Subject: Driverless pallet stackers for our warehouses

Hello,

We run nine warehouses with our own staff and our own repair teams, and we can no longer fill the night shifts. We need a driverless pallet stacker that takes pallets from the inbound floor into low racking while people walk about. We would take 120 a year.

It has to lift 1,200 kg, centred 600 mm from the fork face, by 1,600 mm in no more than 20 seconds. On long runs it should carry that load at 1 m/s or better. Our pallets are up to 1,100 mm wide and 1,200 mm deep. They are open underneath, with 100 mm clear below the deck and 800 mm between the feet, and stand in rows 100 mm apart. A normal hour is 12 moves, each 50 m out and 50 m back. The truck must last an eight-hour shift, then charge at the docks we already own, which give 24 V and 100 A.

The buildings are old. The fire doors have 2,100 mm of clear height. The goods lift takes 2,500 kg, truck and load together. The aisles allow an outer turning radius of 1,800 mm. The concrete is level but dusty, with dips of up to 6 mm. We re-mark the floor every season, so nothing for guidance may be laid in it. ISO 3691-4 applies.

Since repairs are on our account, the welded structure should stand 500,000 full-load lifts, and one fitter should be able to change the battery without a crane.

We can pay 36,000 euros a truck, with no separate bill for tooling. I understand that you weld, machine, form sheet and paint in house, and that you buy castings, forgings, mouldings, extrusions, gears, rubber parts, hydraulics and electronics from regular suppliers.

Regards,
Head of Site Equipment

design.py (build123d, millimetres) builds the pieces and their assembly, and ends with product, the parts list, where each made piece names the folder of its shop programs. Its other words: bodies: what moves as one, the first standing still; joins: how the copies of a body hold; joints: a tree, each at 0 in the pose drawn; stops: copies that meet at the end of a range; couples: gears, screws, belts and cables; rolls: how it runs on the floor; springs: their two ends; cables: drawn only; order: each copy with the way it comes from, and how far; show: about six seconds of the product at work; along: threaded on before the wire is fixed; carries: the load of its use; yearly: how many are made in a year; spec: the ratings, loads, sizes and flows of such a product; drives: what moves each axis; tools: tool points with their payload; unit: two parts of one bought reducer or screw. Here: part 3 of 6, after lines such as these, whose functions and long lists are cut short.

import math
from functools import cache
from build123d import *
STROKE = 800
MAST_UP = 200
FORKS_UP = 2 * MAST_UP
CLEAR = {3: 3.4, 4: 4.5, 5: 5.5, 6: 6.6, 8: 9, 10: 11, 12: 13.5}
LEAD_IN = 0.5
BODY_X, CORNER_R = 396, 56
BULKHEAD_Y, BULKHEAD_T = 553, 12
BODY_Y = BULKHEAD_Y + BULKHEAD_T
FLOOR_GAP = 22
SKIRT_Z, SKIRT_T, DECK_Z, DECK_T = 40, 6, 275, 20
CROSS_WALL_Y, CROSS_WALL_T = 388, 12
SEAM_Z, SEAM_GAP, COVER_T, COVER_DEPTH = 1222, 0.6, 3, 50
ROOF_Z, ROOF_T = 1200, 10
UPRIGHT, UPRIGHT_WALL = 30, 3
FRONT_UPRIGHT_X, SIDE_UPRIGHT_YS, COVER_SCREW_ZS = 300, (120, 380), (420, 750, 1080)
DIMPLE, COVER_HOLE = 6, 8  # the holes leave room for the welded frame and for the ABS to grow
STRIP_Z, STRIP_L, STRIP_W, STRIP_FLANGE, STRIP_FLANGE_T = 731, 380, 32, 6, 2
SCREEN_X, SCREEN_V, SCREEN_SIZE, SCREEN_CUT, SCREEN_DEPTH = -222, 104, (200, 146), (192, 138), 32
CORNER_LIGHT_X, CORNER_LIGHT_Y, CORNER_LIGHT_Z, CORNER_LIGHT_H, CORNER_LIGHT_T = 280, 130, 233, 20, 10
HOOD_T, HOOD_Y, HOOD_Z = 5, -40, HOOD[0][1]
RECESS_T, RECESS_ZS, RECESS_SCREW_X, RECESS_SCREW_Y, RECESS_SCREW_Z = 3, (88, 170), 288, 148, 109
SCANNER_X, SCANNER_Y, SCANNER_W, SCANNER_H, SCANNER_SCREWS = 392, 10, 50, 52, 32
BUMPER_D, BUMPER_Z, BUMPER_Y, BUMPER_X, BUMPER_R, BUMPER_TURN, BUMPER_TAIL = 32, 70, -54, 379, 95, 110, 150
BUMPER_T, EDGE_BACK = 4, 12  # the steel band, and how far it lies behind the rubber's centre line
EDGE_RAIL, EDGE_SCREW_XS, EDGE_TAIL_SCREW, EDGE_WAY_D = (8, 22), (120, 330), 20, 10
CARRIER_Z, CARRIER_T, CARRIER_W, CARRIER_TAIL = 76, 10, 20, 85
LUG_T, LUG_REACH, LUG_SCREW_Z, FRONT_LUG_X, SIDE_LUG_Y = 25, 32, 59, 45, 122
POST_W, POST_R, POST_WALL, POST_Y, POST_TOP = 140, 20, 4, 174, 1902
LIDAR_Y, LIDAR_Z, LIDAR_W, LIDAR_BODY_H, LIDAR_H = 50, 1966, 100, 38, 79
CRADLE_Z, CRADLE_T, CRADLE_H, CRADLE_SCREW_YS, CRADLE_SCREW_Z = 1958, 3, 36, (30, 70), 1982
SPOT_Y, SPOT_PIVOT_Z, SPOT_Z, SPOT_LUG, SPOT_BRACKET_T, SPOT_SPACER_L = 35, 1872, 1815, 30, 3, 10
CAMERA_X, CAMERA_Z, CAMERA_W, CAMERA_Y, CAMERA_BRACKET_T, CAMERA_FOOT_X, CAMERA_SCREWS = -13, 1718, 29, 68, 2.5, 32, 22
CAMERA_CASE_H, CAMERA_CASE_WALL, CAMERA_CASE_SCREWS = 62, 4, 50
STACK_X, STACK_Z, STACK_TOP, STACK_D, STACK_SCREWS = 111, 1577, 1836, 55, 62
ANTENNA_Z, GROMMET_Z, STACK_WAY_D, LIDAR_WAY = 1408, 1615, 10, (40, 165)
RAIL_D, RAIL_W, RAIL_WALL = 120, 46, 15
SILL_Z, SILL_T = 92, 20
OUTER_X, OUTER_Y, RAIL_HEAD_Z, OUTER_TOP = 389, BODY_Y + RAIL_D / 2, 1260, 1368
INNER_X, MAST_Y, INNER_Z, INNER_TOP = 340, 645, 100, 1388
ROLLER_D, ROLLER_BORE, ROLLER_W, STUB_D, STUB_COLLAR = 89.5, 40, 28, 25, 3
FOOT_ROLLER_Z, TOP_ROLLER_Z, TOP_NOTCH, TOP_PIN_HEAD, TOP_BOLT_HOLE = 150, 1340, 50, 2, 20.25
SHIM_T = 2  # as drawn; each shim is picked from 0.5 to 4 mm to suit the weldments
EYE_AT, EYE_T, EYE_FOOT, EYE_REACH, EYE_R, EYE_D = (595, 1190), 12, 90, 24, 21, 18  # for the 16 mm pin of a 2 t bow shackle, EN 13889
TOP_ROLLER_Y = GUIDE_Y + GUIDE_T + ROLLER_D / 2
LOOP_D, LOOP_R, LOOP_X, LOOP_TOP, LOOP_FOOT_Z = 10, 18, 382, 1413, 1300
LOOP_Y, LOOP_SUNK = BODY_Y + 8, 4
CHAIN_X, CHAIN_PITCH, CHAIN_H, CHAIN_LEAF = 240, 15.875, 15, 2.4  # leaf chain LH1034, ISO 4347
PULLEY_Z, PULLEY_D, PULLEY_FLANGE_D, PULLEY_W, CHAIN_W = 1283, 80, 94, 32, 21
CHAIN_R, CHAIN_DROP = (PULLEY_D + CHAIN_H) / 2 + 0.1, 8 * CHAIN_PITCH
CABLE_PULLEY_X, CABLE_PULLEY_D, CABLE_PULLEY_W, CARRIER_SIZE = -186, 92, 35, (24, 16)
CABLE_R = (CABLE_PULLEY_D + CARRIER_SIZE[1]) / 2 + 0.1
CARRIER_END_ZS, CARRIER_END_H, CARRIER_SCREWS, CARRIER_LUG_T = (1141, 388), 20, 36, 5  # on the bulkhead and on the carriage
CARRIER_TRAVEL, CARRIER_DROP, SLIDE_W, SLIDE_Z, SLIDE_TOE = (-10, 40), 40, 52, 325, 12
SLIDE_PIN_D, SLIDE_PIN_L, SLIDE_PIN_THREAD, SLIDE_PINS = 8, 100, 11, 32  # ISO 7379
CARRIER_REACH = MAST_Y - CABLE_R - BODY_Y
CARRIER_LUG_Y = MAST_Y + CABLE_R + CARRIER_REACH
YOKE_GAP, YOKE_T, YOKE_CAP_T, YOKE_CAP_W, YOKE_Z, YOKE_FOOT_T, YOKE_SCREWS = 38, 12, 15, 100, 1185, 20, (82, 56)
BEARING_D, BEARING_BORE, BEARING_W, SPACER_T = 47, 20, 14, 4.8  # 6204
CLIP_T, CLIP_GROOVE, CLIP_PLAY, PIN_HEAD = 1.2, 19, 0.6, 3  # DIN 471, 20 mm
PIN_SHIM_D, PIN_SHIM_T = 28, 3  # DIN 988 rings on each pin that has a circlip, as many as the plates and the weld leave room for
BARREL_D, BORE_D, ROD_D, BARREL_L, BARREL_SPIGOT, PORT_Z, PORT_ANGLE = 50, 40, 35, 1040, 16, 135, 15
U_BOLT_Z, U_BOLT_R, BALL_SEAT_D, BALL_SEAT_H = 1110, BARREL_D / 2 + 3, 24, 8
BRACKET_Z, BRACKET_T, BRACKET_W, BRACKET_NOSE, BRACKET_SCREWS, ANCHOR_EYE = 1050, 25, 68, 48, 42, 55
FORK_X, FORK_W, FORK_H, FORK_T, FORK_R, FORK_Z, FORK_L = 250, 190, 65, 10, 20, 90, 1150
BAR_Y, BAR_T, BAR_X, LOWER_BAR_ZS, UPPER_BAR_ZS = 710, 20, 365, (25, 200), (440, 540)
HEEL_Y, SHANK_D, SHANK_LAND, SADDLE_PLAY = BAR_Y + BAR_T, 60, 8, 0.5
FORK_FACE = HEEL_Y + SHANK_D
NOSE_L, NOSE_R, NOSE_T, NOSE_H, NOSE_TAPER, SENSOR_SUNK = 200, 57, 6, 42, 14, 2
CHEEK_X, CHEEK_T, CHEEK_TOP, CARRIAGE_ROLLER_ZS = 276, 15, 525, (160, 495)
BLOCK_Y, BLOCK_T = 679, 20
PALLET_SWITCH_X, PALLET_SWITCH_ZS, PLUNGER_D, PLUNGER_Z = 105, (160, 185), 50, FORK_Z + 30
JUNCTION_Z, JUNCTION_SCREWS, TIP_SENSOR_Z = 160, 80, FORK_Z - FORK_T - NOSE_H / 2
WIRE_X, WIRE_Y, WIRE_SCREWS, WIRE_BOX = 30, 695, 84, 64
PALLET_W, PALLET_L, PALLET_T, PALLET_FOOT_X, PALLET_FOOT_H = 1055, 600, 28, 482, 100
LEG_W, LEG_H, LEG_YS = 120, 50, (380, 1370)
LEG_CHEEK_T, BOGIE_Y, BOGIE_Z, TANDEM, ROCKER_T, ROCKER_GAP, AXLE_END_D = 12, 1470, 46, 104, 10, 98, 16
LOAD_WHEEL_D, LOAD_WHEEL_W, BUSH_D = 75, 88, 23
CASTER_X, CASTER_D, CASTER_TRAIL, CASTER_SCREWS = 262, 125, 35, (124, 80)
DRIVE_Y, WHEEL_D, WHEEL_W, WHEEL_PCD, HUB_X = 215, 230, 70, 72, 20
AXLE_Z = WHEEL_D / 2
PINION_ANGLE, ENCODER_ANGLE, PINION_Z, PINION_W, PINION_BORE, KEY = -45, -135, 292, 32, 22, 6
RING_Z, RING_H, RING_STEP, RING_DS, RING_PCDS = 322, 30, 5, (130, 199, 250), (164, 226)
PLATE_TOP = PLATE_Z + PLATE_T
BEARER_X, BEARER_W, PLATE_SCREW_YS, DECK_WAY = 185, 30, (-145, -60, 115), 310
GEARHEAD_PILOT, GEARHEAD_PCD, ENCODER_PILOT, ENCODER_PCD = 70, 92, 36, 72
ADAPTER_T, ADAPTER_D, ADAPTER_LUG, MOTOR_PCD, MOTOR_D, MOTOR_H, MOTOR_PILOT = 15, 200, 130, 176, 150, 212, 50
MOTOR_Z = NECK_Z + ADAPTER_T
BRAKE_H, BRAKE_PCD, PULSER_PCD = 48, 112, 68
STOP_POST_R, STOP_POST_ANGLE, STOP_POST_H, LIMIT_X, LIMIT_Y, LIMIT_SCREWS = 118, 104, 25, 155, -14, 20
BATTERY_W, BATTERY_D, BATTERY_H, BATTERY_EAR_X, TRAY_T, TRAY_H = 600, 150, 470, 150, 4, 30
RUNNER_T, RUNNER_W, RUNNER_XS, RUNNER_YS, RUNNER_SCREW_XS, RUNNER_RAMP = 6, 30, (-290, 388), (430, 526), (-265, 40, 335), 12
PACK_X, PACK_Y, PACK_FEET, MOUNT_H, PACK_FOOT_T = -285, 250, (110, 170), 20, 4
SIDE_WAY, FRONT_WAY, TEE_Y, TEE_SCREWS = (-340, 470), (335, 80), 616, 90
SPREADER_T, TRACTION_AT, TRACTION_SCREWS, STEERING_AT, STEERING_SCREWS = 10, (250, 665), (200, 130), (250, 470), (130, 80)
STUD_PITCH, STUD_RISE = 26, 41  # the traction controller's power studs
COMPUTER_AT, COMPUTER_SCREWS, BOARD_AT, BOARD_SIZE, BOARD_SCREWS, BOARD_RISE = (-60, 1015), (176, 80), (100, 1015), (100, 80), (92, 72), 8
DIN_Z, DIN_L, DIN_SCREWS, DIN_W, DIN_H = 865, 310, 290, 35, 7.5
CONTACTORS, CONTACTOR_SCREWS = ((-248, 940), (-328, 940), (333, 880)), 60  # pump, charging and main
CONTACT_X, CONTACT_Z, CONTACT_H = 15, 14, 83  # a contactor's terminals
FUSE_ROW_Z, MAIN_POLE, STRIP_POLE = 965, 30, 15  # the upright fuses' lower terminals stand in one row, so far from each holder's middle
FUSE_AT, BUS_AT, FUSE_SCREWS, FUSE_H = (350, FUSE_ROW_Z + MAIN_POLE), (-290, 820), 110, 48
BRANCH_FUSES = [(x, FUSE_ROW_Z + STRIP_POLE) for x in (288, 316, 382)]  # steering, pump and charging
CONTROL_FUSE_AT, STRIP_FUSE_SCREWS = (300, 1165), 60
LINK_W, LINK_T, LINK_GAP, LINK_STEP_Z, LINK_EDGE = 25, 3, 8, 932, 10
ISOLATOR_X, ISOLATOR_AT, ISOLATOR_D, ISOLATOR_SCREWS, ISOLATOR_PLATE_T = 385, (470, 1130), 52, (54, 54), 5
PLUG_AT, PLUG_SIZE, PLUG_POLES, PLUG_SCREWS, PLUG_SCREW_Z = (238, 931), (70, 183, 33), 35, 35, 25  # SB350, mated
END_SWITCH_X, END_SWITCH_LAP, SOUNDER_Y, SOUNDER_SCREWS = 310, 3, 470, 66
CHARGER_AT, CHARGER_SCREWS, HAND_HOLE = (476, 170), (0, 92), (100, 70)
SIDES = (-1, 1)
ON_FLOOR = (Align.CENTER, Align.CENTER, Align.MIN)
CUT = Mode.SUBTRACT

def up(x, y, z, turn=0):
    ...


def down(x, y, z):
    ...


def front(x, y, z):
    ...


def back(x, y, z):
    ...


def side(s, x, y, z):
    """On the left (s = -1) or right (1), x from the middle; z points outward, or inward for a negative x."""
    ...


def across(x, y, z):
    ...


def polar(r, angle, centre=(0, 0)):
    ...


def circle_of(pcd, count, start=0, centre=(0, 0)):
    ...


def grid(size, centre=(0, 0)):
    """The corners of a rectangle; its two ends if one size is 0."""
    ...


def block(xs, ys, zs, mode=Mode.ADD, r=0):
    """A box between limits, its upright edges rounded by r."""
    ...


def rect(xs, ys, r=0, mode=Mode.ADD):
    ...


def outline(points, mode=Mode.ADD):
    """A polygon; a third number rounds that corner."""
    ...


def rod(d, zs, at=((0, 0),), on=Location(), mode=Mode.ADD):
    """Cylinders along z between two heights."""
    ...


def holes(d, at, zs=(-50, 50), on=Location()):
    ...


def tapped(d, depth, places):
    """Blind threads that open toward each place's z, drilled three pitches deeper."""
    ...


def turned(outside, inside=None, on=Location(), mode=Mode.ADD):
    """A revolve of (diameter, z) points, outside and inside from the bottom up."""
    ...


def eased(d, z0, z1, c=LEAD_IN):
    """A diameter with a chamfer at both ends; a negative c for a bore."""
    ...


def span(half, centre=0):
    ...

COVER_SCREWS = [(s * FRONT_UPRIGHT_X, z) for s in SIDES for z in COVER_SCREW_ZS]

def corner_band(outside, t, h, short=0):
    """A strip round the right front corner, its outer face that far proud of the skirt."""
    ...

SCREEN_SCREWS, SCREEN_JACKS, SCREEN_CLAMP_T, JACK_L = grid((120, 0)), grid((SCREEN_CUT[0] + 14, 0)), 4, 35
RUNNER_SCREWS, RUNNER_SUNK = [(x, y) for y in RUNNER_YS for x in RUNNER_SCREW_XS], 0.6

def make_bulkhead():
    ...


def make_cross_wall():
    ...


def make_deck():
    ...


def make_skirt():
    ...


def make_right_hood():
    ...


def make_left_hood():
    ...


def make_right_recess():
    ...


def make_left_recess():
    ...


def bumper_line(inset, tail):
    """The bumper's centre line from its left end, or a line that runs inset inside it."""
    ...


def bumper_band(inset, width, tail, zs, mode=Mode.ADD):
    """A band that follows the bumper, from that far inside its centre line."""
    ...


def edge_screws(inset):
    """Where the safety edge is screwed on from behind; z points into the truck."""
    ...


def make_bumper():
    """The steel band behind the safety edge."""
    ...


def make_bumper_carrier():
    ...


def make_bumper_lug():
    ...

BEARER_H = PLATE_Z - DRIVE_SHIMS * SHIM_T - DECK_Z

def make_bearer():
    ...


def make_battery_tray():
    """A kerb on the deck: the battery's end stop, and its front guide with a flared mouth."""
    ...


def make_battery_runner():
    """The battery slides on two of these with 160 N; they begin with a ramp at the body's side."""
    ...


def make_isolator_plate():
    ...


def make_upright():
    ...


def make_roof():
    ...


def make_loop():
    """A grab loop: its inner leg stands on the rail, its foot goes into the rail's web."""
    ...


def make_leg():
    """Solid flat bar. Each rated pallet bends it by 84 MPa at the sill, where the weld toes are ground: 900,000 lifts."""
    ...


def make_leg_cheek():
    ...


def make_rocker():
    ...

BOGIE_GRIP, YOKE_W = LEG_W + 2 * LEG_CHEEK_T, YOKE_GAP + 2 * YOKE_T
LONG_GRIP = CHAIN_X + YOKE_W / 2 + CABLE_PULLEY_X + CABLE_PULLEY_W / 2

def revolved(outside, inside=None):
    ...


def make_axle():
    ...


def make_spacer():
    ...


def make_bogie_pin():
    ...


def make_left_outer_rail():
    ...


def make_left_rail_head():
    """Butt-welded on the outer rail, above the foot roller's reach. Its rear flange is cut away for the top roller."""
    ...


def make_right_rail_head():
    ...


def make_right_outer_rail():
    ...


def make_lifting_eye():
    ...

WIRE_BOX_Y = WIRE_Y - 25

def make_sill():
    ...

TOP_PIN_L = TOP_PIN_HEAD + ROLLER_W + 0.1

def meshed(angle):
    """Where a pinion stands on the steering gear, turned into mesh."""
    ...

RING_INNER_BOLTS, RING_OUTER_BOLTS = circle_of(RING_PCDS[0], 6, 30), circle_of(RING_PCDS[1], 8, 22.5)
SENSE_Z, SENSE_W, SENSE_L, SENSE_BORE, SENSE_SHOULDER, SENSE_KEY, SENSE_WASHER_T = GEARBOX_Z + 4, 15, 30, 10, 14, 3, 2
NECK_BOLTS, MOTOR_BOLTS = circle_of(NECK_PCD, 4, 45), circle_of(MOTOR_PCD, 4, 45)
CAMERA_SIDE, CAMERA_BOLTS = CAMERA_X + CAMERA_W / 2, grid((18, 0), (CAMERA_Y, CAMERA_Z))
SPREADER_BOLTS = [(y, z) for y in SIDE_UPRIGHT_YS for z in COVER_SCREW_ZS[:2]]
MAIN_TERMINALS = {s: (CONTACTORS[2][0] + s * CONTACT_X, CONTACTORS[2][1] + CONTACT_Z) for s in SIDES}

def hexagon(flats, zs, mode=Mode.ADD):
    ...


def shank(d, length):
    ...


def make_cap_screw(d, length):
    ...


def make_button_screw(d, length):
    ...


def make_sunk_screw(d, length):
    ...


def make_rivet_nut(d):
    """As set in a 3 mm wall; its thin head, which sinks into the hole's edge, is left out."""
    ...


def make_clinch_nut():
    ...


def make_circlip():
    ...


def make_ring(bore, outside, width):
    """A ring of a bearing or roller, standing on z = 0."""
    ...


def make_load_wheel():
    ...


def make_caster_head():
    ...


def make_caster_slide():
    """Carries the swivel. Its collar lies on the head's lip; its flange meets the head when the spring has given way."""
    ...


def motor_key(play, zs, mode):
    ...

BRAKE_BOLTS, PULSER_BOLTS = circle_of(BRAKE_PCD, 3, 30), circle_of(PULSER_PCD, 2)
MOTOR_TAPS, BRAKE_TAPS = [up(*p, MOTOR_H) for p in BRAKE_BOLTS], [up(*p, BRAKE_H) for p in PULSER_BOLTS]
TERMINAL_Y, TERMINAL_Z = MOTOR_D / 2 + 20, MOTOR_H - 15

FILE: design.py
def make_traction_stator():
    fins = [(MOTOR_D - 8 * (k % 4 > 1), 40 + 8 * ((k + 1) // 2)) for k in range(34)]
    with BuildPart() as part:
        turned([(MOTOR_PILOT, -5), (MOTOR_PILOT, 0), (ADAPTER_D, 0), (ADAPTER_D, 12), (MOTOR_D, 12), *fins[1:], (MOTOR_D, MOTOR_H - 3), (MOTOR_D - 6, MOTOR_H)],
               [(25.2, -5), (25.2, 22), (91, 22), (91, MOTOR_H - 26), (25.2, MOTOR_H - 26), (25.2, MOTOR_H)])
        block(span(36), (60, TERMINAL_Y + 18), (TERMINAL_Z - 60, TERMINAL_Z), r=6)
        holes(CLEAR[8], MOTOR_BOLTS)
        tapped(6, 14, MOTOR_TAPS)
    return part.part


def make_traction_rotor():
    with BuildPart() as part:
        turned([(25, -ADAPTER_T), (25, 23), (60, 23), (90, 35), (90, MOTOR_H - 40), (60, MOTOR_H - 27), (25, MOTOR_H - 27), (25, MOTOR_H + 1), (10, MOTOR_H + 1), (10, MOTOR_H + BRAKE_H + 20)])
        motor_key(0, (-ADAPTER_T - 40, -ADAPTER_T), Mode.ADD)
        motor_key(0, (MOTOR_H + 1, MOTOR_H + 14), Mode.ADD)
    return part.part


def make_brake():
    with BuildPart() as part:
        turned([(127, 0), (127, BRAKE_H - 2), (123, BRAKE_H)], [(98, 0), (98, 9.3), (40, 9.3), (40, BRAKE_H)])
        holes(CLEAR[6], BRAKE_BOLTS)
        tapped(3, 8, BRAKE_TAPS)
    return part.part

def make_brake_disc():
    with BuildPart() as part:
        rod(95, (1, 9))
        motor_key(0.04, (0, 10), CUT)
    return part.part


def make_traction_encoder():
    with BuildPart() as part:
        turned([(78, 0), (78, 2), (58, 2), (58, 30), (54, 32)])
        holes(10.2, [(0, 0)], (0, 22))
        holes(CLEAR[3], PULSER_BOLTS)
    return part.part


GEARHEAD_H, SERVO_H = 95, 135


def make_steering_motor():
    with BuildPart() as part:
        turned([(GEARHEAD_PILOT - 2, -40), (GEARHEAD_PILOT, -39), (GEARHEAD_PILOT, 0), (104, 0), (104, 10), (76, 10), (76, GEARHEAD_H)])
        block(span(30), span(30), (GEARHEAD_H, GEARHEAD_H + SERVO_H), r=8)
        rod(50, (GEARHEAD_H + SERVO_H, GEARHEAD_H + SERVO_H + 22))
        holes(28.2, [(0, 0)], (-40, 30))
        holes(CLEAR[6], circle_of(GEARHEAD_PCD, 4))
    return part.part


# DIN 6885 A: the radius of the seat's floor, the key's width and length, and the height of its middle
PINION_SEAT, SENSE_SEAT = (PINION_BORE / 2 - 3.5, KEY, 25, PINION_W / 2), (SENSE_BORE / 2 - 1.8, SENSE_KEY, 14, 21)


def key_shape(floor, width, length, z, mode):
    with BuildSketch(Plane.YZ.offset(floor)) as face:
        with Locations((0, z)):
            SlotOverall(length, width, rotation=90)
    extrude(face.sketch, width, mode=mode)


def make_key(seat):
    with BuildPart() as part:
        key_shape(*seat, Mode.ADD)
    return part.part


def make_steering_shaft():
    with BuildPart() as part:
        turned([(PINION_BORE - 1, 1), (PINION_BORE, 1.5), (PINION_BORE, PINION_W), (28, PINION_W), (28, PLATE_TOP + 29 - PINION_Z)])
        key_shape(*PINION_SEAT, CUT)
        tapped(8, 19, [down(0, 0, 1)])
    return part.part


def make_steering_encoder():
    with BuildPart() as part:
        turned([(ENCODER_PILOT, -45), (ENCODER_PILOT, 0), (84, 0), (84, 5), (58, 5), (58, 55), (54, 57)])
        holes(SENSE_SHOULDER + 0.2, [(0, 0)], (-45, 20))
        holes(CLEAR[4], circle_of(ENCODER_PCD, 4))
    return part.part


def make_encoder_shaft():
    shoulder = SENSE_L + 0.1
    with BuildPart() as part:
        turned([(SENSE_BORE - 1, 0), (SENSE_BORE, LEAD_IN), (SENSE_BORE, shoulder), (SENSE_SHOULDER, shoulder), (SENSE_SHOULDER, PLATE_TOP + 19 - SENSE_Z)])
        key_shape(*SENSE_SEAT, CUT)
        tapped(4, 10, [down(0, 0, 0)])
    return part.part


RING_TAPS = [up(*p, RING_H) for p in RING_OUTER_BOLTS]


def make_slewing_inner():
    with BuildPart() as part:
        add(make_ring(RING_DS[0], RING_DS[1], RING_H))
        holes(CLEAR[8], RING_INNER_BOLTS)
    return part.part


def make_slewing_outer():
    with BuildPart() as part:
        add(make_ring(RING_DS[1] + 0.2, RING_DS[2], RING_H))
        tapped(8, 16, RING_TAPS)
    return part.part


@cache
def make_steering_limit():
    with BuildPart() as part:
        block((ADAPTER_LUG + 3 - LIMIT_X, 15), span(16), (0, 22), r=3)
        holes(CLEAR[4], grid((0, LIMIT_SCREWS)))
    return part.part


GLAND_L, PORT_X = 40, 36
G_QUARTER, G_PITCH, PORT_DEPTH, ELBOW_REACH, ELBOW_RISE = 13.16, 1.337, 10, 16, 29  # ISO 228 G1/4
PORT = side(-1, PORT_X, 0, PORT_Z - SILL_Z)


@cache
def make_barrel():
    """It rocks on its crowned foot, located by a spigot. The room over the piston breathes just under the gland."""
    port, breather = across(0, 0, PORT_Z - SILL_Z), across(0, 0, BARREL_L - GLAND_L - 4)
    with BuildPart() as part:
        turned([(BARREL_SPIGOT - 2, -12), (BARREL_SPIGOT, -11), (BARREL_SPIGOT, 0), (28, 0), (BARREL_D, 1.5), (BARREL_D, BARREL_L - 8), (BARREL_D - 4, BARREL_L - 8), (BARREL_D - 6, BARREL_L)])
        rod(22, (-PORT_X, 0), on=port)
        rod(12, (-32, 0), on=breather)
        holes(BORE_D, [(0, 0)], (28, BARREL_L - GLAND_L))
        holes(ROD_D + 0.1, [(0, 0)], (28, BARREL_L))
        holes(8, [(0, 0)], (-PORT_X, 0), port)
        holes(G_QUARTER, [(0, 0)], (-PORT_DEPTH - 2, 0), PORT)
        holes(3, [(0, 0)], (-32, 0), breather)
    return part.part


@cache
def make_port_elbow():
    """Its locknut holds it with the hose's union pointing up."""
    union = back(0, 0, ELBOW_REACH)
    with BuildPart() as part:
        rod(G_QUARTER, (-PORT_DEPTH, 0))
        hexagon(19, (0, 6))
        block(span(7), span(7), (6, ELBOW_REACH + 8))
        rod(12, (0, ELBOW_RISE), on=union)
        holes(6, [(0, 0)], (-PORT_DEPTH, ELBOW_REACH + 4))
        holes(5, [(0, 0)], (0, ELBOW_RISE), union)
    return part.part


U_BOLT_END = BULKHEAD_Y - 11 - MAST_Y


@cache
def make_u_bolt():
    with BuildPart() as part:
        with BuildLine():
            Line((-U_BOLT_R, U_BOLT_END), (-U_BOLT_R, 0))
            ThreePointArc((-U_BOLT_R, 0), (0, U_BOLT_R), (U_BOLT_R, 0))
            Line((U_BOLT_R, 0), (U_BOLT_R, U_BOLT_END))
        with BuildSketch(Plane(front(-U_BOLT_R, U_BOLT_END, 0))):
            Circle(3)
        sweep()
    return part.part


ROD_TOP = YOKE_Z - BALL_SEAT_H - SILL_Z
ROD_END = ROD_TOP + YOKE_FOOT_T + 2 * BALL_SEAT_H + 17


@cache
def make_piston_rod():
    piston = BARREL_L - GLAND_L - STROKE
    return revolved([(20, 28), (20, 58), (BORE_D - 0.1, 58), (BORE_D - 0.1, piston), (ROD_D, piston), (ROD_D, ROD_TOP - 1), (ROD_D - 2, ROD_TOP), (12, ROD_TOP), (12, ROD_END - 1), (10, ROD_END)])


@cache
def make_chain_anchor():
    with BuildPart() as part:
        rod(12, (-42, 28))
        block(span(11), span(8), (28, ANCHOR_EYE + 7), r=2)
        rod(6, span(13), on=across(0, 0, ANCHOR_EYE))
    return part.part


@cache
def make_lift_chain():
    """The links that lie over the pulley; the two runs, whose length changes, stand under "cables"."""
    step = 2 * math.degrees(math.asin(CHAIN_PITCH / 2 / CHAIN_R))
    half = [polar(CHAIN_R, 90 - step * (k + 0.5)) for k in range(5)]
    half += [(CHAIN_R, half[-1][1] - k * CHAIN_PITCH) for k in range(1, 9)]
    pins = [(-x, y) for x, y in half[::-1]] + half
    links = [Location(((a[0] + b[0]) / 2, (a[1] + b[1]) / 2), math.degrees(math.atan2(b[1] - a[1], b[0] - a[0]))) for a, b in zip(pins, pins[1:])]
    with BuildPart() as part:
        for layer in range(7):
            with BuildSketch(Plane.XY.offset((layer - 3.5) * CHAIN_LEAF)):
                with Locations(*links[layer % 2::2]):
                    Rectangle(CHAIN_PITCH, 10)
                    with GridLocations(CHAIN_PITCH, 0, 2, 1):
                        Circle(CHAIN_H / 2 - 0.15 * (layer % 2))
            extrude(amount=CHAIN_LEAF)
        rod(6, span(CHAIN_W / 2), pins)
    return part.part


def carrier_band(inside, outside):
    """Half a ring with a leg down each side, between these distances from the carrier's middle line."""
    Circle(CABLE_R + outside)
    Circle(CABLE_R - inside, mode=CUT)
    rect(span(2 * CABLE_R), (-CHAIN_DROP, 0), mode=CUT)
    for s, drop in zip(SIDES, (CHAIN_DROP, CARRIER_DROP)):
        rect((s * (CABLE_R - inside), s * (CABLE_R + outside)), (-drop, 0))


def make_cable_carrier():
    """The links that lie over the pulley; the two runs, and the cable in them, stand under "cables"."""
    w, h = CARRIER_SIZE
    with BuildPart() as part:
        with BuildSketch():
            carrier_band(h / 2, h / 2)
            with PolarLocations(CABLE_R + h / 2, 7, 0, 180, endpoint=True):
                Rectangle(5, 1.5, mode=CUT)
            with Locations(*[(s * (CABLE_R + h / 2), -k * CHAIN_DROP / 5) for s in SIDES for k in range(1, 5)]):
                Rectangle(5, 1.5, mode=CUT)
        extrude(amount=w / 2, both=True)
        with BuildSketch():
            carrier_band(h / 2 - 2, h / 2 - 3.5)
        extrude(amount=w / 2 - 3, both=True, mode=CUT)
    return part.part


@cache
def make_shoulder_screw():
    with BuildPart() as part:
        turned(shank(6, SLIDE_PIN_THREAD) + [(6, 0), (SLIDE_PIN_D, 0), (SLIDE_PIN_D, SLIDE_PIN_L), (13, SLIDE_PIN_L), (13, SLIDE_PIN_L + 5), (12, SLIDE_PIN_L + 5.5)])
        hexagon(4, (SLIDE_PIN_L + 2.2, SLIDE_PIN_L + 5.5), CUT)
    return part.part


@cache
def make_carrier_end():
    w, h = CARRIER_SIZE
    with BuildPart() as part:
        block(span(CARRIER_SCREWS / 2 + 7), span(CARRIER_END_H / 2), (0, 4), r=3)
        block(span(w / 2), span(CARRIER_END_H / 2), (0, CARRIER_REACH + h / 2))
        holes(8, [(0, CARRIER_REACH)], on=front(0, 0, 0))
        holes(CLEAR[4], grid((CARRIER_SCREWS, 0)))
    return part.part


@cache
def make_rubber_mount():
    with BuildPart() as part:
        rod(25, (0, MOUNT_H))
        rod(8, (-16, 0))
        holes(8, [(0, 0)], (MOUNT_H - 9, MOUNT_H))
    return part.part


TANK_D, TANK_TOP, PUMP_TOP, PUMP_MOTOR_TOP, PUMP_PORT = 150, 300, 360, 550, (-45, 80, 330)


def make_oil_tank():
    """Holds 3.7 litres under its filler; the cylinders take 2."""
    with BuildPart() as part:
        block(span(PACK_FEET[0] / 2 + 15), span(PACK_FEET[1] / 2 + 15), (0, PACK_FOOT_T), r=12)
        turned([(TANK_D - 16, PACK_FOOT_T), (TANK_D, 15), (TANK_D, TANK_TOP - 10), (124, TANK_TOP)])
        rod(32, (60, 100), [(0, TANK_TOP - 40)], front(0, 0, 0))  # filler and breather
        holes(TANK_D - 6, [(0, 0)], (16, TANK_TOP - 14))
        holes(CLEAR[8], grid(PACK_FEET))
    return part.part


def make_pump_block():
    x, y, z = PUMP_PORT
    with BuildPart() as part:
        block(span(65), span(65), (TANK_TOP, PUMP_TOP), r=8)
        rod(36, (65, 125), [(-15, z)], front(0, 0, 0))  # load-holding valve
        rod(36, (65, 120), [(0, z)], across(0, 0, 0))  # proportional lowering valve
        rod(20, (65, 95), [(28, z)], front(0, 0, 0))  # relief valve
        rod(24, (-y, -65), [(x, z)], front(0, 0, 0))
    return part.part


def make_pump_motor():
    with BuildPart() as part:
        turned([(124, PUMP_TOP), (124, PUMP_TOP + 12), (114, PUMP_TOP + 14), (114, PUMP_MOTOR_TOP - 6), (102, PUMP_MOTOR_TOP)])
        rod(16, (PUMP_MOTOR_TOP, PUMP_MOTOR_TOP + 15), grid((50, 0)))
    return part.part


TEE_OUT, TEE_IN, UNION_Z = 14, 26, PORT_Z + ELBOW_RISE


def make_oil_tee():
    """Stands on the sill, where its three unions are in reach once the forks are up."""
    z = PORT_Z - SILL_Z
    with BuildPart() as part:
        cased((50, 36, 60), (TEE_SCREWS, 0), 6, 6)
        rod(20, (z, UNION_Z - SILL_Z), grid((2 * TEE_OUT, 0)))
        rod(22, (0, TEE_IN), on=front(0, 0, z))
    return part.part


POLE_PITCH, POLE_Y, POLE_H, BMS_X = 60, -113, 18, -150


def make_battery():
    end, middle = BATTERY_W / 2, -BATTERY_D / 2
    with BuildPart() as part:
        block(span(end), (-BATTERY_D, 0), (0, BATTERY_H), r=6)
        chamfer(part.faces().sort_by(Axis.Z)[0].edges(), 4)
        for s in SIDES:
            block(span(25, s * BATTERY_EAR_X), (-4, 0), (BATTERY_H, BATTERY_H + 38))
            block(span(20, s * POLE_PITCH / 2), span(14, POLE_Y), (BATTERY_H, BATTERY_H + POLE_H), r=8)
            block(span(20, s * 190), span(4, middle), (BATTERY_H, BATTERY_H + 30))  # lifting eyes
            holes(16, [(s * 190, BATTERY_H + 14)], span(5), front(0, middle, 0))
        block((end, end + 44), span(62, middle), (200, 212))  # pull handle
        block((end, end + 32), span(50, middle), (200, 212), CUT)
        rod(16, (BATTERY_H, BATTERY_H + 12), [(BMS_X, POLE_Y)])  # CAN socket
        with BuildSketch(Plane.XZ):
            with Locations(*grid((2 * BATTERY_EAR_X, 0), (0, BATTERY_H + 20))):
                SlotOverall(CLEAR[8] + 4, CLEAR[8])
        extrude(amount=5, mode=CUT)
    return part.part


def cased(size, screws, d, foot=4, margin=8):
    """A case on a base plate that is screwed down at its corners or ends."""
    block(span(max(size[0] / 2, screws[0] / 2 + margin)), span(max(size[1] / 2, screws[1] / 2 + margin)), (0, foot), r=4)
    block(span(size[0] / 2), span(size[1] / 2), (0, size[2]), r=5)
    holes(CLEAR[d], grid(screws))


def make_traction_controller():
    with BuildPart() as part:
        cased((180, 150, 70), TRACTION_SCREWS, 6, 8, 10)
        rod(18, (75, 87), [(STUD_PITCH * k, STUD_RISE) for k in range(-2, 4)], back(0, 0, 0))  # U, V, W, B+, B-, P-
        block(span(42), span(12, -45), (70, 82), r=3)  # signal socket
    return part.part


def make_steering_controller():
    with BuildPart() as part:
        cased((110, 100, 50), STEERING_SCREWS, 6, 8, 10)
        block(span(45), span(14), (50, 60), r=3)
    return part.part


TERMINAL_THREAD = 12  # in the brass of the contactors' and fuse holders' terminals
CONTACT_TAPS = [up(s * CONTACT_X, CONTACT_Z, CONTACT_H) for s in SIDES]
MAIN_FUSE_TAPS, STRIP_FUSE_TAPS = ([up(s * pole, 0, FUSE_H) for s in SIDES] for pole in (MAIN_POLE, STRIP_POLE))


@cache
def make_contactor():
    with BuildPart() as part:
        cased((46, 80, 70), (CONTACTOR_SCREWS, 0), 5, 3)
        for s in SIDES:
            block(span(8, s * CONTACT_X), (-18, 24), (70, CONTACT_H), r=3)
        tapped(8, TERMINAL_THREAD, CONTACT_TAPS)
    return part.part


def make_main_fuse():
    with BuildPart() as part:
        cased((94, 36, 35), (FUSE_SCREWS, 0), 6, 8, 10)
        rod(18, (35, FUSE_H), grid((2 * MAIN_POLE, 0)))
        tapped(8, TERMINAL_THREAD, MAIN_FUSE_TAPS)
    return part.part


def make_negative_bus():
    with BuildPart() as part:
        cased((94, 30, 22), (FUSE_SCREWS, 0), 6, 8, 10)
        rod(18, (22, 35), [(30 * k, 0) for k in range(-1, 2)])
    return part.part


@cache
def make_strip_fuse():
    with BuildPart() as part:
        cased((48, 22, 35), (STRIP_FUSE_SCREWS, 0), 5, 3)
        rod(13, (35, FUSE_H), grid((2 * STRIP_POLE, 0)))
        tapped(6, TERMINAL_THREAD, STRIP_FUSE_TAPS)
    return part.part


ISOLATOR_TAPS, ISOLATOR_STUDS, ISOLATOR_DEPTH = [up(*p, 0) for p in grid(ISOLATOR_SCREWS)], 36, 48


def make_isolator():
    with BuildPart() as part:
        block(span(35), span(35), (-35, 0), r=6)
        rod(18, (-ISOLATOR_DEPTH, -35), grid((ISOLATOR_STUDS, 0)))
        turned([(ISOLATOR_D, 0), (ISOLATOR_D, 15), (ISOLATOR_D - 4, 17)])
        block(span(7), span(23), (17, 34), r=6)
        tapped(5, 10, ISOLATOR_TAPS)
    return part.part


def make_battery_socket():
    w, length, h = PLUG_SIZE
    with BuildPart() as part:
        block(span(w / 2), (0, length / 2), (0, h), r=2)
        holes(CLEAR[6], grid((PLUG_SCREWS, 0), (0, PLUG_SCREW_Z)))
    return part.part


def make_battery_plug():
    """The contacts' leaf springs hold it in its socket; they and the nose inside the socket are left out"""
    w, length, h = PLUG_SIZE
    with BuildPart() as part:
        block(span(w / 2), (-length / 2, 0), (0.5, h), r=2)
        block(span(8), (10 - length / 2, -10), (h, h + 32), r=4)  # handle
        block(span(8), (18 - length / 2, -18), (h, h + 24), CUT)
    return part.part


COMPUTER_PORTS = (70, 56, 42, 28, 14)


def make_computer():
    with BuildPart() as part:
        cased((160, 116, 48), COMPUTER_SCREWS, 4, 3)
        with Locations((0, 0, 48)), GridLocations(10, 0, 15, 1):
            Box(3, 104, 8, align=ON_FLOOR)
        rod(12, (50, 66), [(-x, 25) for x in COMPUTER_PORTS], back(0, 0, 0))  # M12 sockets
    return part.part


def make_din_rail():
    """EN 60715, 35 x 7.5."""
    with BuildPart() as part:
        block(span(DIN_L / 2), span(13.5), (0, DIN_H))
        block(span(DIN_L / 2), span(DIN_W / 2), (DIN_H - 1, DIN_H))
        block(span(DIN_L / 2), span(12.5), (1, DIN_H), CUT)
        holes(CLEAR[5], grid((DIN_SCREWS, 0)))
    return part.part


MODULE_D = 95
SAFETY_X, SWITCH_X, RADIO_X, CONVERTER_X = 96, 12, -33, -87


@cache
def make_module(width, *rows):
    """A case that snaps on the 35 mm rail, with a row of keyed plugs at each of these heights."""
    with BuildPart() as part:
        block(span(width / 2), span(50), (DIN_H, MODULE_D - 20))
        block(span(width / 2), span(34), (DIN_H, MODULE_D - 8))
        for z in rows:
            block(span(width / 2 - 3), span(6, z), (DIN_H, MODULE_D))
        for s in SIDES:
            block(span(width / 2), (s * DIN_W / 2, s * (DIN_W / 2 + 1.5)), (DIN_H - 3, DIN_H))
            block(span(width / 2), (s * (DIN_W / 2 - 0.5), s * DIN_W / 2), (DIN_H - 3, DIN_H - 1))
    return part.part


@cache
def make_standoff():
    with BuildPart() as part:
        hexagon(5.5, (0, BOARD_RISE))
        rod(3, (-6, 0))
        holes(3, [(0, 0)], (2, BOARD_RISE))
    return part.part


def make_charging_contact():
    with BuildPart() as part:
        cased((HAND_HOLE[0] + 16, HAND_HOLE[1] + 6, 12), CHARGER_SCREWS, 6, 6, 10)
        for y, h in ((-22, 9), (0, 4), (22, 9)):  # minus, pilot and plus
            block(span(45), span(h, y), (12, 14))
    return part.part


def make_sounder():
    with BuildPart() as part:
        cased((50, 50, 30), (SOUNDER_SCREWS, 0), 5, 3)
        holes(36, [(0, 0)], (26, 30))
    return part.part


def make_wire_encoder():
    with BuildPart() as part:
        cased((WIRE_BOX, WIRE_BOX, WIRE_BOX), (WIRE_SCREWS, 0), 5, 3)
        rod(10, (WIRE_BOX, WIRE_BOX + 12), [(0, WIRE_Y - WIRE_BOX_Y)])
    return part.part


def make_wire_eye():
    with BuildPart() as part:
        hexagon(10, (0, BAR_Y - WIRE_Y + 4))
        rod(6, (-12, 0))
    return part.part


def make_junction_box():
    with BuildPart() as part:
        cased((64, 42, 26), (JUNCTION_SCREWS, 0), 5, 3)
    return part.part


@cache
def make_pallet_switch():
    """Drawn with its plunger pressed 4 mm in by the pallet, which lies against the shanks; it switches at 2 mm and has 6.
    Its head reaches from 5 to 55 mm over the forks, so that it also meets a deck that they enter 37 mm below."""
    low, high = PALLET_SWITCH_ZS
    with BuildPart() as part:
        block(span(16), (PLUNGER_Z - 18, high + 10), (0, 30), r=3)
        turned([(18, 30), (18, 46), (10, 46), (10, SHANK_D - 5), (PLUNGER_D, SHANK_D - 5), (PLUNGER_D, SHANK_D - 1), (PLUNGER_D - 2, SHANK_D)], on=Pos(0, PLUNGER_Z))
        holes(CLEAR[5], [(0, low), (0, high)])
    return part.part


@cache
def make_barrel_sensor(proud):
    """M12 x 1; its face stands that far beyond z = 0."""
    with BuildPart() as part:
        rod(12, (-proud, 30))
        hexagon(17, (0, 4))
        rod(8, (30, 38))
    return part.part


@cache
def make_ring_nut():
    with BuildPart() as part:
        hexagon(26, (0, 5))
        holes(22, [(0, 0)])
    return part.part


DEVICE_TAIL, DEVICE_THREAD = 40, 14


def device(head):
    """A 22 mm panel device: contact block, thread and head."""
    turned([(20, -DEVICE_TAIL), (20, -DEVICE_THREAD), (22, -DEVICE_THREAD), (22, 0), *head])


@cache
def make_stop_button():
    with BuildPart() as part:
        device([(30, 0), (30, 8), (26, 10), (26, 17), (40, 19), (40, 27), (37, 30), (22, 32)])
    return part.part


def make_round_lamp():
    with BuildPart() as part:
        device([(40, 0), (40, 2), (35, 4), (18, 5.5)])
    return part.part


def make_start_button():
    with BuildPart() as part:
        device([(30, 0), (30, 9), (28, 11), (24, 11), (24, 14), (22, 15)])
    return part.part


def make_selector():
    with BuildPart() as part:
        device([(30, 0), (30, 10), (25, 12), (25, 15)])
        block(span(3.5), span(13), (15, 27), r=3)
    return part.part


def make_key_switch():
    with BuildPart() as part:
        device([(30, 0), (30, 10), (25, 12), (25, 15)])
        block(span(1), span(4), (15, 20))
        block(span(1.2), span(11), (20, 38))
        # The spare key hangs on its ring
        with Locations(Pos(0, -8, 32) * Rot(90, 0, 0)):
            Torus(8, 0.8)
        with BuildSketch(Plane(Pos(6, -11, 28) * Rot(25, 0, 18))):
            outline([(-11, 5, 5), (-11, -17, 5), (-4, -19), (-4, -44), (0, -48), (4, -44), (4, -19), (11, -17, 5), (11, 5, 5)])
        extrude(amount=2)
    return part.part


@cache
def make_data_socket():
    with BuildPart() as part:
        device([(24, 0), (24, 1)])
        with BuildSketch():
            outline([(-19, -18, 16), (19, -18, 16), (19, 22, 4), (-19, 22, 4)])
        extrude(amount=2)
        block(span(7), span(5), (-8, 2), CUT)
        rod(4, (2, 3), grid((28, 0)))
    return part.part


def make_pilot_lamp():
    with BuildPart() as part:
        device([(29, 0), (29, 2), (24, 4)])
    return part.part


def make_pendant_socket():
    with BuildPart() as part:
        device([(28, 0), (28, 4), (22, 4), (22, 12), (26, 12), (26, 26), (20, 29)])
    return part.part


SCREEN_TAPS, SCREEN_GLASS, BEZEL_SEAMS = [down(*p, -SCREEN_DEPTH) for p in SCREEN_SCREWS], (154, 88), (-52, 60)


def make_touch_screen():
    with BuildPart() as part:
        block(span(SCREEN_SIZE[0] / 2), span(SCREEN_SIZE[1] / 2), (0, 7), r=4)
        chamfer(part.faces().sort_by(Axis.Z)[-1].edges(), 1.5)
        block(span(SCREEN_CUT[0] / 2 - 1), span(SCREEN_CUT[1] / 2 - 1), (-SCREEN_DEPTH, 0), r=5)
        block(span(SCREEN_GLASS[0] / 2), span(SCREEN_GLASS[1] / 2, 4), (4.5, 7), CUT)
        for v in BEZEL_SEAMS:
            block(span(SCREEN_SIZE[0] / 2), span(0.6, v), (6.2, 7), CUT)
        tapped(4, 8, SCREEN_TAPS)
    return part.part


def make_screen_glass():
    with BuildPart() as part:
        block(span(SCREEN_GLASS[0] / 2), span(SCREEN_GLASS[1] / 2, 4), (4.5, 6))
    return part.part


def make_strip_leds():
    with BuildPart() as part:
        block(span(STRIP_L / 2 - 10), span(10), (-STRIP_FLANGE_T - 6, -STRIP_FLANGE_T))
    return part.part


@cache
def make_corner_leds():
    with BuildPart() as part:
        corner_band(-SKIRT_T, 3, 12, 10)
    return part.part


SCANNER_TAPS = [up(*p, 0) for p in circle_of(SCANNER_SCREWS, 2)]


@cache
def make_scanner():
    with BuildPart() as part:
        block(span(SCANNER_W / 2), span(SCANNER_W / 2), (-SCANNER_H, 0), r=5)
        turned([(40, -SCANNER_H - 32), (52, -SCANNER_H - 28), (52, -SCANNER_H - 24), (30, -SCANNER_H - 24), (30, -SCANNER_H)])
        block(span(12), span(1, -SCANNER_W / 2), span(2, 10 - SCANNER_H), CUT)  # status lamps
        tapped(5, 9, SCANNER_TAPS)
    return part.part


@cache
def make_scanner_window():
    return revolved([(42, -SCANNER_H - 24), (43, -SCANNER_H)], [(30, -SCANNER_H - 24), (30, -SCANNER_H)])


LIDAR_TAPS = [side(s, LIDAR_W / 2, y - LIDAR_Y, CRADLE_SCREW_Z - LIDAR_Z) for s in SIDES for y in CRADLE_SCREW_YS]


def make_lidar():
    with BuildPart() as part:
        block(span(LIDAR_W / 2), span(LIDAR_W / 2), (8, LIDAR_BODY_H), r=12)
        turned([(72, LIDAR_BODY_H), (80, LIDAR_H - 14), (84, LIDAR_H - 13), (84, LIDAR_H - 4), (76, LIDAR_H)])
        block(span(14), span(1, -LIDAR_W / 2), (14, 28), CUT)  # display
        holes(4, [(-33, 17), (-33, 27), (-25, 17)], span(1), front(0, -LIDAR_W / 2, 0))  # status lamps
        for s in SIDES:
            block(span(0.5, s * 37), span(0.6, -LIDAR_W / 2), (8, LIDAR_BODY_H), CUT)  # seams of the display's cover
        rod(6, (LIDAR_H - 20, LIDAR_H - 5), circle_of(80, 4))  # the cap's screw bosses
        tapped(5, 8, LIDAR_TAPS)
    return part.part


def make_lidar_base():
    with BuildPart() as part:
        block(span(LIDAR_W / 2), span(LIDAR_W / 2), (0, 8), r=12)
    return part.part


SPOT_AIM = Pos(0, -50, SPOT_Z - SPOT_PIVOT_Z + 3) * Rot(110, 0, 0)


def make_blue_spot():
    with BuildPart() as part:
        for w, h, z in ((62, 56, 0), (62, 56, -24), (46, 42, -48)):
            with BuildSketch(Plane(SPOT_AIM).offset(z)):
                RectangleRounded(w, h, 16)
        loft(ruled=True)
        with BuildSketch(Plane.YZ):
            outline([(10, 10, 9), (-10, 10, 9), (-32, -30), (-2, -30), (10, -10, 9)])
        extrude(amount=SPOT_LUG / 2, both=True)
        holes(CLEAR[6], [(0, 0)], on=across(0, 0, 0))
    return part.part


def make_spot_lens():
    with BuildPart() as part:
        for w, h, z in ((50, 38, 0), (42, 30, 5)):
            with BuildSketch(Plane(SPOT_AIM).offset(z)):
                RectangleRounded(w, h, 12)
        loft()
    return part.part


CAMERA_TAPS = [across(CAMERA_W / 2, y - CAMERA_Y, 0) for y, _ in CAMERA_BOLTS]


def make_camera():
    with BuildPart() as part:
        block(span(CAMERA_W / 2), span(16), span(CAMERA_W / 2), r=2)
        tapped(3, 5, CAMERA_TAPS)
    return part.part


CAMERA_CASE_TAPS = [front(0, -13, z) for z in span(CAMERA_CASE_SCREWS / 2)]


def make_camera_case():
    with BuildPart() as part:
        with BuildSketch(Plane.XZ):
            rect((-CAMERA_W / 2 - CAMERA_CASE_WALL, CAMERA_W / 2), span(CAMERA_CASE_H / 2), 8)
            rect(span(CAMERA_W / 2), span(CAMERA_W / 2), mode=CUT)
        extrude(amount=13, both=True)
        tapped(4, 8, CAMERA_CASE_TAPS)
    return part.part


def make_camera_lens():
    return revolved([(20, 0), (20, 4), (22, 4), (22, 14), (17, 14), (15, 11)])


STACK_REACH, STACK_LENS_Z = STACK_X - POST_W / 2, 1692 - STACK_Z
TIER_LOCK = [(44, -7), (44, -4), (40, -4), (40, 0)]  # each tier locks into the one below


def make_stack_light():
    """Drawn from the middle of its foot, which stands on the post's side."""
    with BuildPart() as part:
        block((0, 6), span(18), span(STACK_SCREWS / 2 + 9))
        block((6, STACK_REACH), span(12), span(20))
        with BuildSketch(Plane.XZ.offset(12), Plane.XZ.offset(-15)):  # the foot's ribs
            outline([(6, -36), (15, -20), (15, 20), (6, 36)])
        extrude(amount=3)
        turned(eased(50, -17, 17, 2), on=front(STACK_REACH, 0, 0))
        rod(12, span(18.5), on=front(STACK_REACH, 0, 0))
        holes(5, [(0, 0)], (15, 19), front(STACK_REACH, 0, 0))
        holes(4, [polar(25, a) for a in range(140, 221, 20)], (12, 17), front(STACK_REACH, 0, 0))  # the hinge's detents
        turned([(28, 0), (28, 51), (26.5, 52), (28, 53), (28, 74), (STACK_D - 6, 82), (STACK_D, 90), (STACK_D, STACK_LENS_Z)], on=Pos(STACK_REACH, 0))
        turned(TIER_LOCK, on=Pos(STACK_REACH, 0, STACK_LENS_Z), mode=CUT)
        rod(STACK_WAY_D - 0.2, (-POST_WALL - 2, 0), on=across(0, 0, 0))  # the lead's sleeve
        holes(CLEAR[4], grid((0, STACK_SCREWS)), (0, 6), across(0, 0, 0))
    return part.part


STACK_TIER, STACK_FLUTES = (STACK_TOP - STACK_Z - STACK_LENS_Z) / 3, 30


@cache
def make_stack_tier(top=False):
    with BuildPart() as part:
        turned(TIER_LOCK + eased(STACK_D, 0, STACK_TIER, 0.8))
        holes(2, circle_of(STACK_D + 1, STACK_FLUTES), (3, STACK_TIER - 3))
        if not top:
            turned(TIER_LOCK, on=Pos(0, 0, STACK_TIER), mode=CUT)
    return part.part


@cache
def make_antenna():
    with BuildPart() as part:
        turned([(8, -7), (8, 0), (12, 0), (12, 6), (8.6, 6), (8.6, 37)])
        turned([(9, -4), (9, 20), (6, 80), (4, 82)], on=Pos(0, 0, 32) * Rot(-92, 0, 0))
    return part.part


@cache
def make_grommet(d, wall, bore):
    return revolved([(d, -wall - 1.5), (d + 1.4, -wall), (d, -wall), (d, 0), (d + 4, 0), (d + 2, 2)], [(bore, -wall - 1.5), (bore, 2)])


def make_safety_edge():
    """The rubber profile, which gives 15 mm and switches in the first 5; its switching strip is left undrawn."""
    path, r = bumper_line(0, BUMPER_TAIL), BUMPER_D / 2
    with BuildPart() as part:
        with BuildSketch(Plane(path @ 0, (*polar(1, 90 - BUMPER_TURN), 0), path % 0)):
            outline([(EDGE_BACK, -r), (EDGE_BACK, r), (-r, r, r - 1), (-r, -r, r - 1)])
            rect((EDGE_BACK - EDGE_RAIL[0], EDGE_BACK), span(EDGE_RAIL[1] / 2), mode=CUT)
        sweep(path=path)
    return part.part


def make_edge_rail():
    with BuildPart() as part:
        bumper_band(EDGE_BACK - EDGE_RAIL[0], EDGE_RAIL[0], BUMPER_TAIL, span(EDGE_RAIL[1] / 2))
        for place in edge_screws(EDGE_BACK):
            holes(5, [(0, 0)], span(10), place)
    return part.part

def make_pallet():
    """The steel pallet that the truck carries: a plate on a frame, on four feet. The frame lies on the forks."""
    w = PALLET_W / 2
    with BuildPart() as part:
        block(span(w), (0, PALLET_L), (0, PALLET_T), r=3)
        block(span(PALLET_FOOT_X - 27), (30, PALLET_L - 30), (0, PALLET_T - 3), CUT)
        for s in SIDES:
            for y in (0, PALLET_L - 50):
                block(span(27, s * PALLET_FOOT_X), (y, y + 50), (-PALLET_FOOT_H, 0), r=3)
    return part.part


BEARING_RACE, ROLLER_RACE = 28.6, 58
RAISED, LIFTED, DRIVE = Pos(0, 0, MAST_UP), Pos(0, 0, FORKS_UP), Pos(0, DRIVE_Y)
DRIVE_AXLE, MOTOR, PACK = across(0, DRIVE_Y, AXLE_Z), up(0, DRIVE_Y, MOTOR_Z), up(PACK_X, PACK_Y, DECK_Z + MOUNT_H)
PINION, SENSE = Pos(0, 0, PINION_Z) * meshed(PINION_ANGLE), Pos(0, 0, SENSE_Z) * meshed(ENCODER_ANGLE)
UPRIGHTS = [(s * FRONT_UPRIGHT_X, COVER_T + DIMPLE + UPRIGHT / 2, 0) for s in SIDES] + [(s * (BODY_X - UPRIGHT / 2), y, 90) for s in SIDES for y in SIDE_UPRIGHT_YS]
LOAD_WHEELS = [across(s * FORK_X, BOGIE_Y + k * TANDEM / 2, LOAD_WHEEL_D / 2) for s in SIDES for k in SIDES]
WHEEL_BEARINGS = [p * Pos(0, 0, z) for p in LOAD_WHEELS for z in (-LOAD_WHEEL_W / 2, LOAD_WHEEL_W / 2 - BEARING_W)]
STUBS = [RAISED * side(s, INNER_X, OUTER_Y, FOOT_ROLLER_Z) for s in SIDES] + [LIFTED * side(s, CHEEK_X + CHEEK_T, MAST_Y, z) for s in SIDES for z in CARRIAGE_ROLLER_ZS]
TOP_WEBS = [side(s, RAIL_WALL - OUTER_X, TOP_ROLLER_Y, TOP_ROLLER_Z) for s in SIDES]
TOP_PINS = [p * down(0, 0, SHIM_T + TOP_PIN_L) for p in TOP_WEBS]
ROLLERS = [p * Pos(0, 0, STUB_COLLAR) for p in STUBS] + [p * Pos(0, 0, TOP_PIN_HEAD) for p in TOP_PINS]
CYLINDERS = [up(s * CHAIN_X, MAST_Y, SILL_Z, 90 - s * (90 - PORT_ANGLE)) for s in SIDES]
BOGIE_PINS = [side(s, -FORK_X - BOGIE_GRIP / 2 - PIN_SHIM_T, BOGIE_Y, BOGIE_Z) for s in SIDES]
PULLEYS = [RAISED * across(s * CHAIN_X, MAST_Y, PULLEY_Z) for s in SIDES]
LEFT_PIN, RIGHT_PIN = (RAISED * side(s, -CHAIN_X - YOKE_W / 2, MAST_Y, PULLEY_Z) for s in SIDES)
KEEPERS = [p * Pos(0, 0, YOKE_W) for p in (LEFT_PIN, RIGHT_PIN)]
ANCHORS = [(up(s * CHAIN_X, MAST_Y - CHAIN_R, BRACKET_Z + BRACKET_T), BRACKET_T) for s in SIDES] + [(LIFTED * up(s * CHAIN_X, MAST_Y + CHAIN_R, LOWER_BAR_ZS[1]), BLOCK_T) for s in SIDES]
CARRIER_ENDS = [back(CABLE_PULLEY_X, BODY_Y, CARRIER_END_ZS[0]), LIFTED * front(CABLE_PULLEY_X, CARRIER_LUG_Y, CARRIER_END_ZS[1])]
TENSIONER = LIFTED * Pos(CABLE_PULLEY_X, 0)
LUGS = [up(s * FRONT_LUG_X, 0, 0, -90) for s in SIDES] + [up(s * BODY_X, SIDE_LUG_Y, 0, 90 - 90 * s) for s in SIDES]
RECESS_SCREWS = [p for s in SIDES for p in (front(s * RECESS_SCREW_X, 0, RECESS_SCREW_Z), side(s, BODY_X, RECESS_SCREW_Y, RECESS_SCREW_Z))]
COVER_NUTS = [front(x, DIMPLE + COVER_T, z) for x, z in COVER_SCREWS]
PANEL_NUTS = [side(s, BODY_X, y, z) for s in SIDES for y in SIDE_UPRIGHT_YS for z in COVER_SCREW_ZS]
SPREADER_NUTS = [side(1, UPRIGHT - BODY_X, *p) for p in SPREADER_BOLTS]
ROCKERS = [across(s * FORK_X + x, BOGIE_Y, BOGIE_Z) for s in SIDES for x in (-ROCKER_GAP / 2 - ROCKER_T, ROCKER_GAP / 2)]
NOSE_Y = FORK_FACE + FORK_L - NOSE_R
ISOLATOR = side(1, ISOLATOR_X, *ISOLATOR_AT)
UPRIGHT_FUSES = [front(x, BULKHEAD_Y, z) * Rot(0, 0, 90) for x, z in BRANCH_FUSES]
LINK_SCREWS = [front(x, BULKHEAD_Y - CONTACT_H - LINK_T, z) for x, z in MAIN_TERMINALS.values()] + [front(x, BULKHEAD_Y - FUSE_H - LINK_T, FUSE_ROW_Z) for x, _ in (FUSE_AT, *BRANCH_FUSES)]
SCANNERS = [up(s * SCANNER_X, SCANNER_Y, HOOD_Z - HOOD_T, 45 * s) for s in SIDES]
CORNER_LIGHTS = [Location((0, 0, CORNER_LIGHT_Z), (0, turn, 0)) for turn in (180, 0)]
STRIP = front(0, COVER_T, STRIP_Z) * Rot(0, 0, 90)

if __name__ == "__main__":
    assembly = Compound(children=[
        front(0, BODY_Y, 0) * make_bulkhead(),  # Bulkhead-1
        *[back(s * FORK_X, LEG_YS[0], FLOOR_GAP + LEG_H / 2) * make_leg() for s in SIDES],  # Leg
        front(0, CROSS_WALL_Y + CROSS_WALL_T, 0) * make_cross_wall(),  # Cross wall-1
        up(0, 0, SILL_Z - SILL_T) * make_sill(),  # Sill-1
        *[across(s * FORK_X + x, BOGIE_Y, BOGIE_Z) * make_leg_cheek() for s in SIDES for x in (-LEG_W / 2 - LEG_CHEEK_T, LEG_W / 2)],  # Leg cheek
        up(-OUTER_X, OUTER_Y, SILL_Z) * make_left_outer_rail(),  # Left outer rail-1
        up(OUTER_X, OUTER_Y, SILL_Z, 180) * make_right_outer_rail(),  # Right outer rail-1
        up(-OUTER_X, OUTER_Y, RAIL_HEAD_Z) * make_left_rail_head(),  # Left rail head-1
        up(OUTER_X, OUTER_Y, RAIL_HEAD_Z, 180) * make_right_rail_head(),  # Right rail head-1
        *[up(s * OUTER_X, *EYE_AT, 90 - 90 * s) * front(0, EYE_T / 2, 0) * make_lifting_eye() for s in SIDES],  # Lifting eye
        up(0, 0, DECK_Z - DECK_T) * make_deck(),  # Deck-1
        up(0, 0, 0) * make_skirt(),  # Skirt-1
        up(0, 0, 0) * make_left_hood(),  # Left hood-1
        up(0, 0, 0) * make_left_recess(),  # Left recess-1
        up(0, 0, 0) * make_right_hood(),  # Right hood-1
        up(0, 0, 0) * make_right_recess(),  # Right recess-1
        *[p * Pos(0, 0, CARRIER_Z - LUG_T) * make_bumper_lug() for p in LUGS],  # Bumper lug
        *[up(s * BEARER_X, DRIVE_Y, DECK_Z + BEARER_H / 2) * make_bearer() for s in SIDES],  # Bearer
        up(0, BULKHEAD_Y, DECK_Z) * make_battery_tray(),  # Battery tray-1
        *[up(0, y, DECK_Z) * make_battery_runner() for y in RUNNER_YS],  # Battery runner
        *[up(*p, DECK_Z + RUNNER_T - RUNNER_SUNK) * make_sunk_screw(5, 16) for p in RUNNER_SCREWS],  # Runner screw
        across(ISOLATOR_X, 0, 0) * make_isolator_plate(),  # Isolator plate-1
        *[up(x, y, DECK_Z, turn) * make_upright() for x, y, turn in UPRIGHTS],  # Upright
        up(0, 0, ROOF_Z - ROOF_T) * make_roof(),  # Roof-1
        *[up(s * LOOP_X, LOOP_Y, OUTER_TOP, 90 - 90 * s) * make_loop() for s in SIDES],  # Loop
        up(0, 0, BUMPER_Z) * make_bumper(),  # Bumper-1
        up(0, 0, CARRIER_Z) * make_bumper_carrier(),  # Bumper carrier-1
        up(0, 0, BUMPER_Z) * make_safety_edge(),  # Safety edge-1
        up(0, 0, BUMPER_Z) * make_edge_rail(),  # Edge rail-1
        *[Pos(0, 0, BUMPER_Z) * p * make_button_screw(5, 10) for p in edge_screws(EDGE_BACK + BUMPER_T)],  # Edge screw
        front(0, 0, BUMPER_Z) * make_grommet(EDGE_WAY_D, SKIRT_T, 6),  # Edge grommet-1
        *[p * side(-1, SKIRT_T, 0, LUG_SCREW_Z) * make_cap_screw(8, 20) for p in LUGS],  # Bumper screw
        *[p * make_rivet_nut(6) for p in COVER_NUTS + PANEL_NUTS + SPREADER_NUTS],  # Upright nut
        *[p * down(0, 0, -SKIRT_T - RECESS_T) * make_clinch_nut() for p in RECESS_SCREWS],  # Recess nut
        *[p * make_button_screw(5, 16) for p in RECESS_SCREWS],  # Recess screw
        *[p * make_rocker() for p in ROCKERS],  # Rocker
        *[p * make_ring(BEARING_BORE, BUSH_D + 0.04, ROCKER_T) for p in ROCKERS],  # Rocker bush
        *[p * make_axle() for p in LOAD_WHEELS],  # Axle
        *[p * Pos(0, 0, z) * make_spacer() for p in LOAD_WHEELS for z in (-LOAD_WHEEL_W / 2 - SPACER_T, LOAD_WHEEL_W / 2)],  # Wheel spacer
        *[p * make_load_wheel() for p in LOAD_WHEELS],  # Load wheel
        *[p * make_ring(BEARING_BORE, BEARING_RACE, BEARING_W) for p in WHEEL_BEARINGS],  # Wheel bearing inner
        *[p * make_ring(BEARING_RACE + 0.2, BEARING_D, BEARING_W) for p in WHEEL_BEARINGS],  # Wheel bearing outer
        *[p * make_bogie_pin() for p in BOGIE_PINS],  # Bogie pin
        *[p * make_ring(BEARING_BORE, PIN_SHIM_D, PIN_SHIM_T) for p in (*BOGIE_PINS, LEFT_PIN * Pos(0, 0, LONG_GRIP + 0.3))],  # Pin shim
        *[side(s, -FORK_X + BOGIE_GRIP / 2 + CLIP_PLAY + 0.05, BOGIE_Y, BOGIE_Z) * make_circlip() for s in SIDES],  # Bogie circlip
        *[up(s * CASTER_X, DRIVE_Y, 0) * make_caster_head() for s in SIDES],  # Caster head
        *[up(s * CASTER_X, DRIVE_Y, 0) * make_caster_slide() for s in SIDES],  # Caster slide
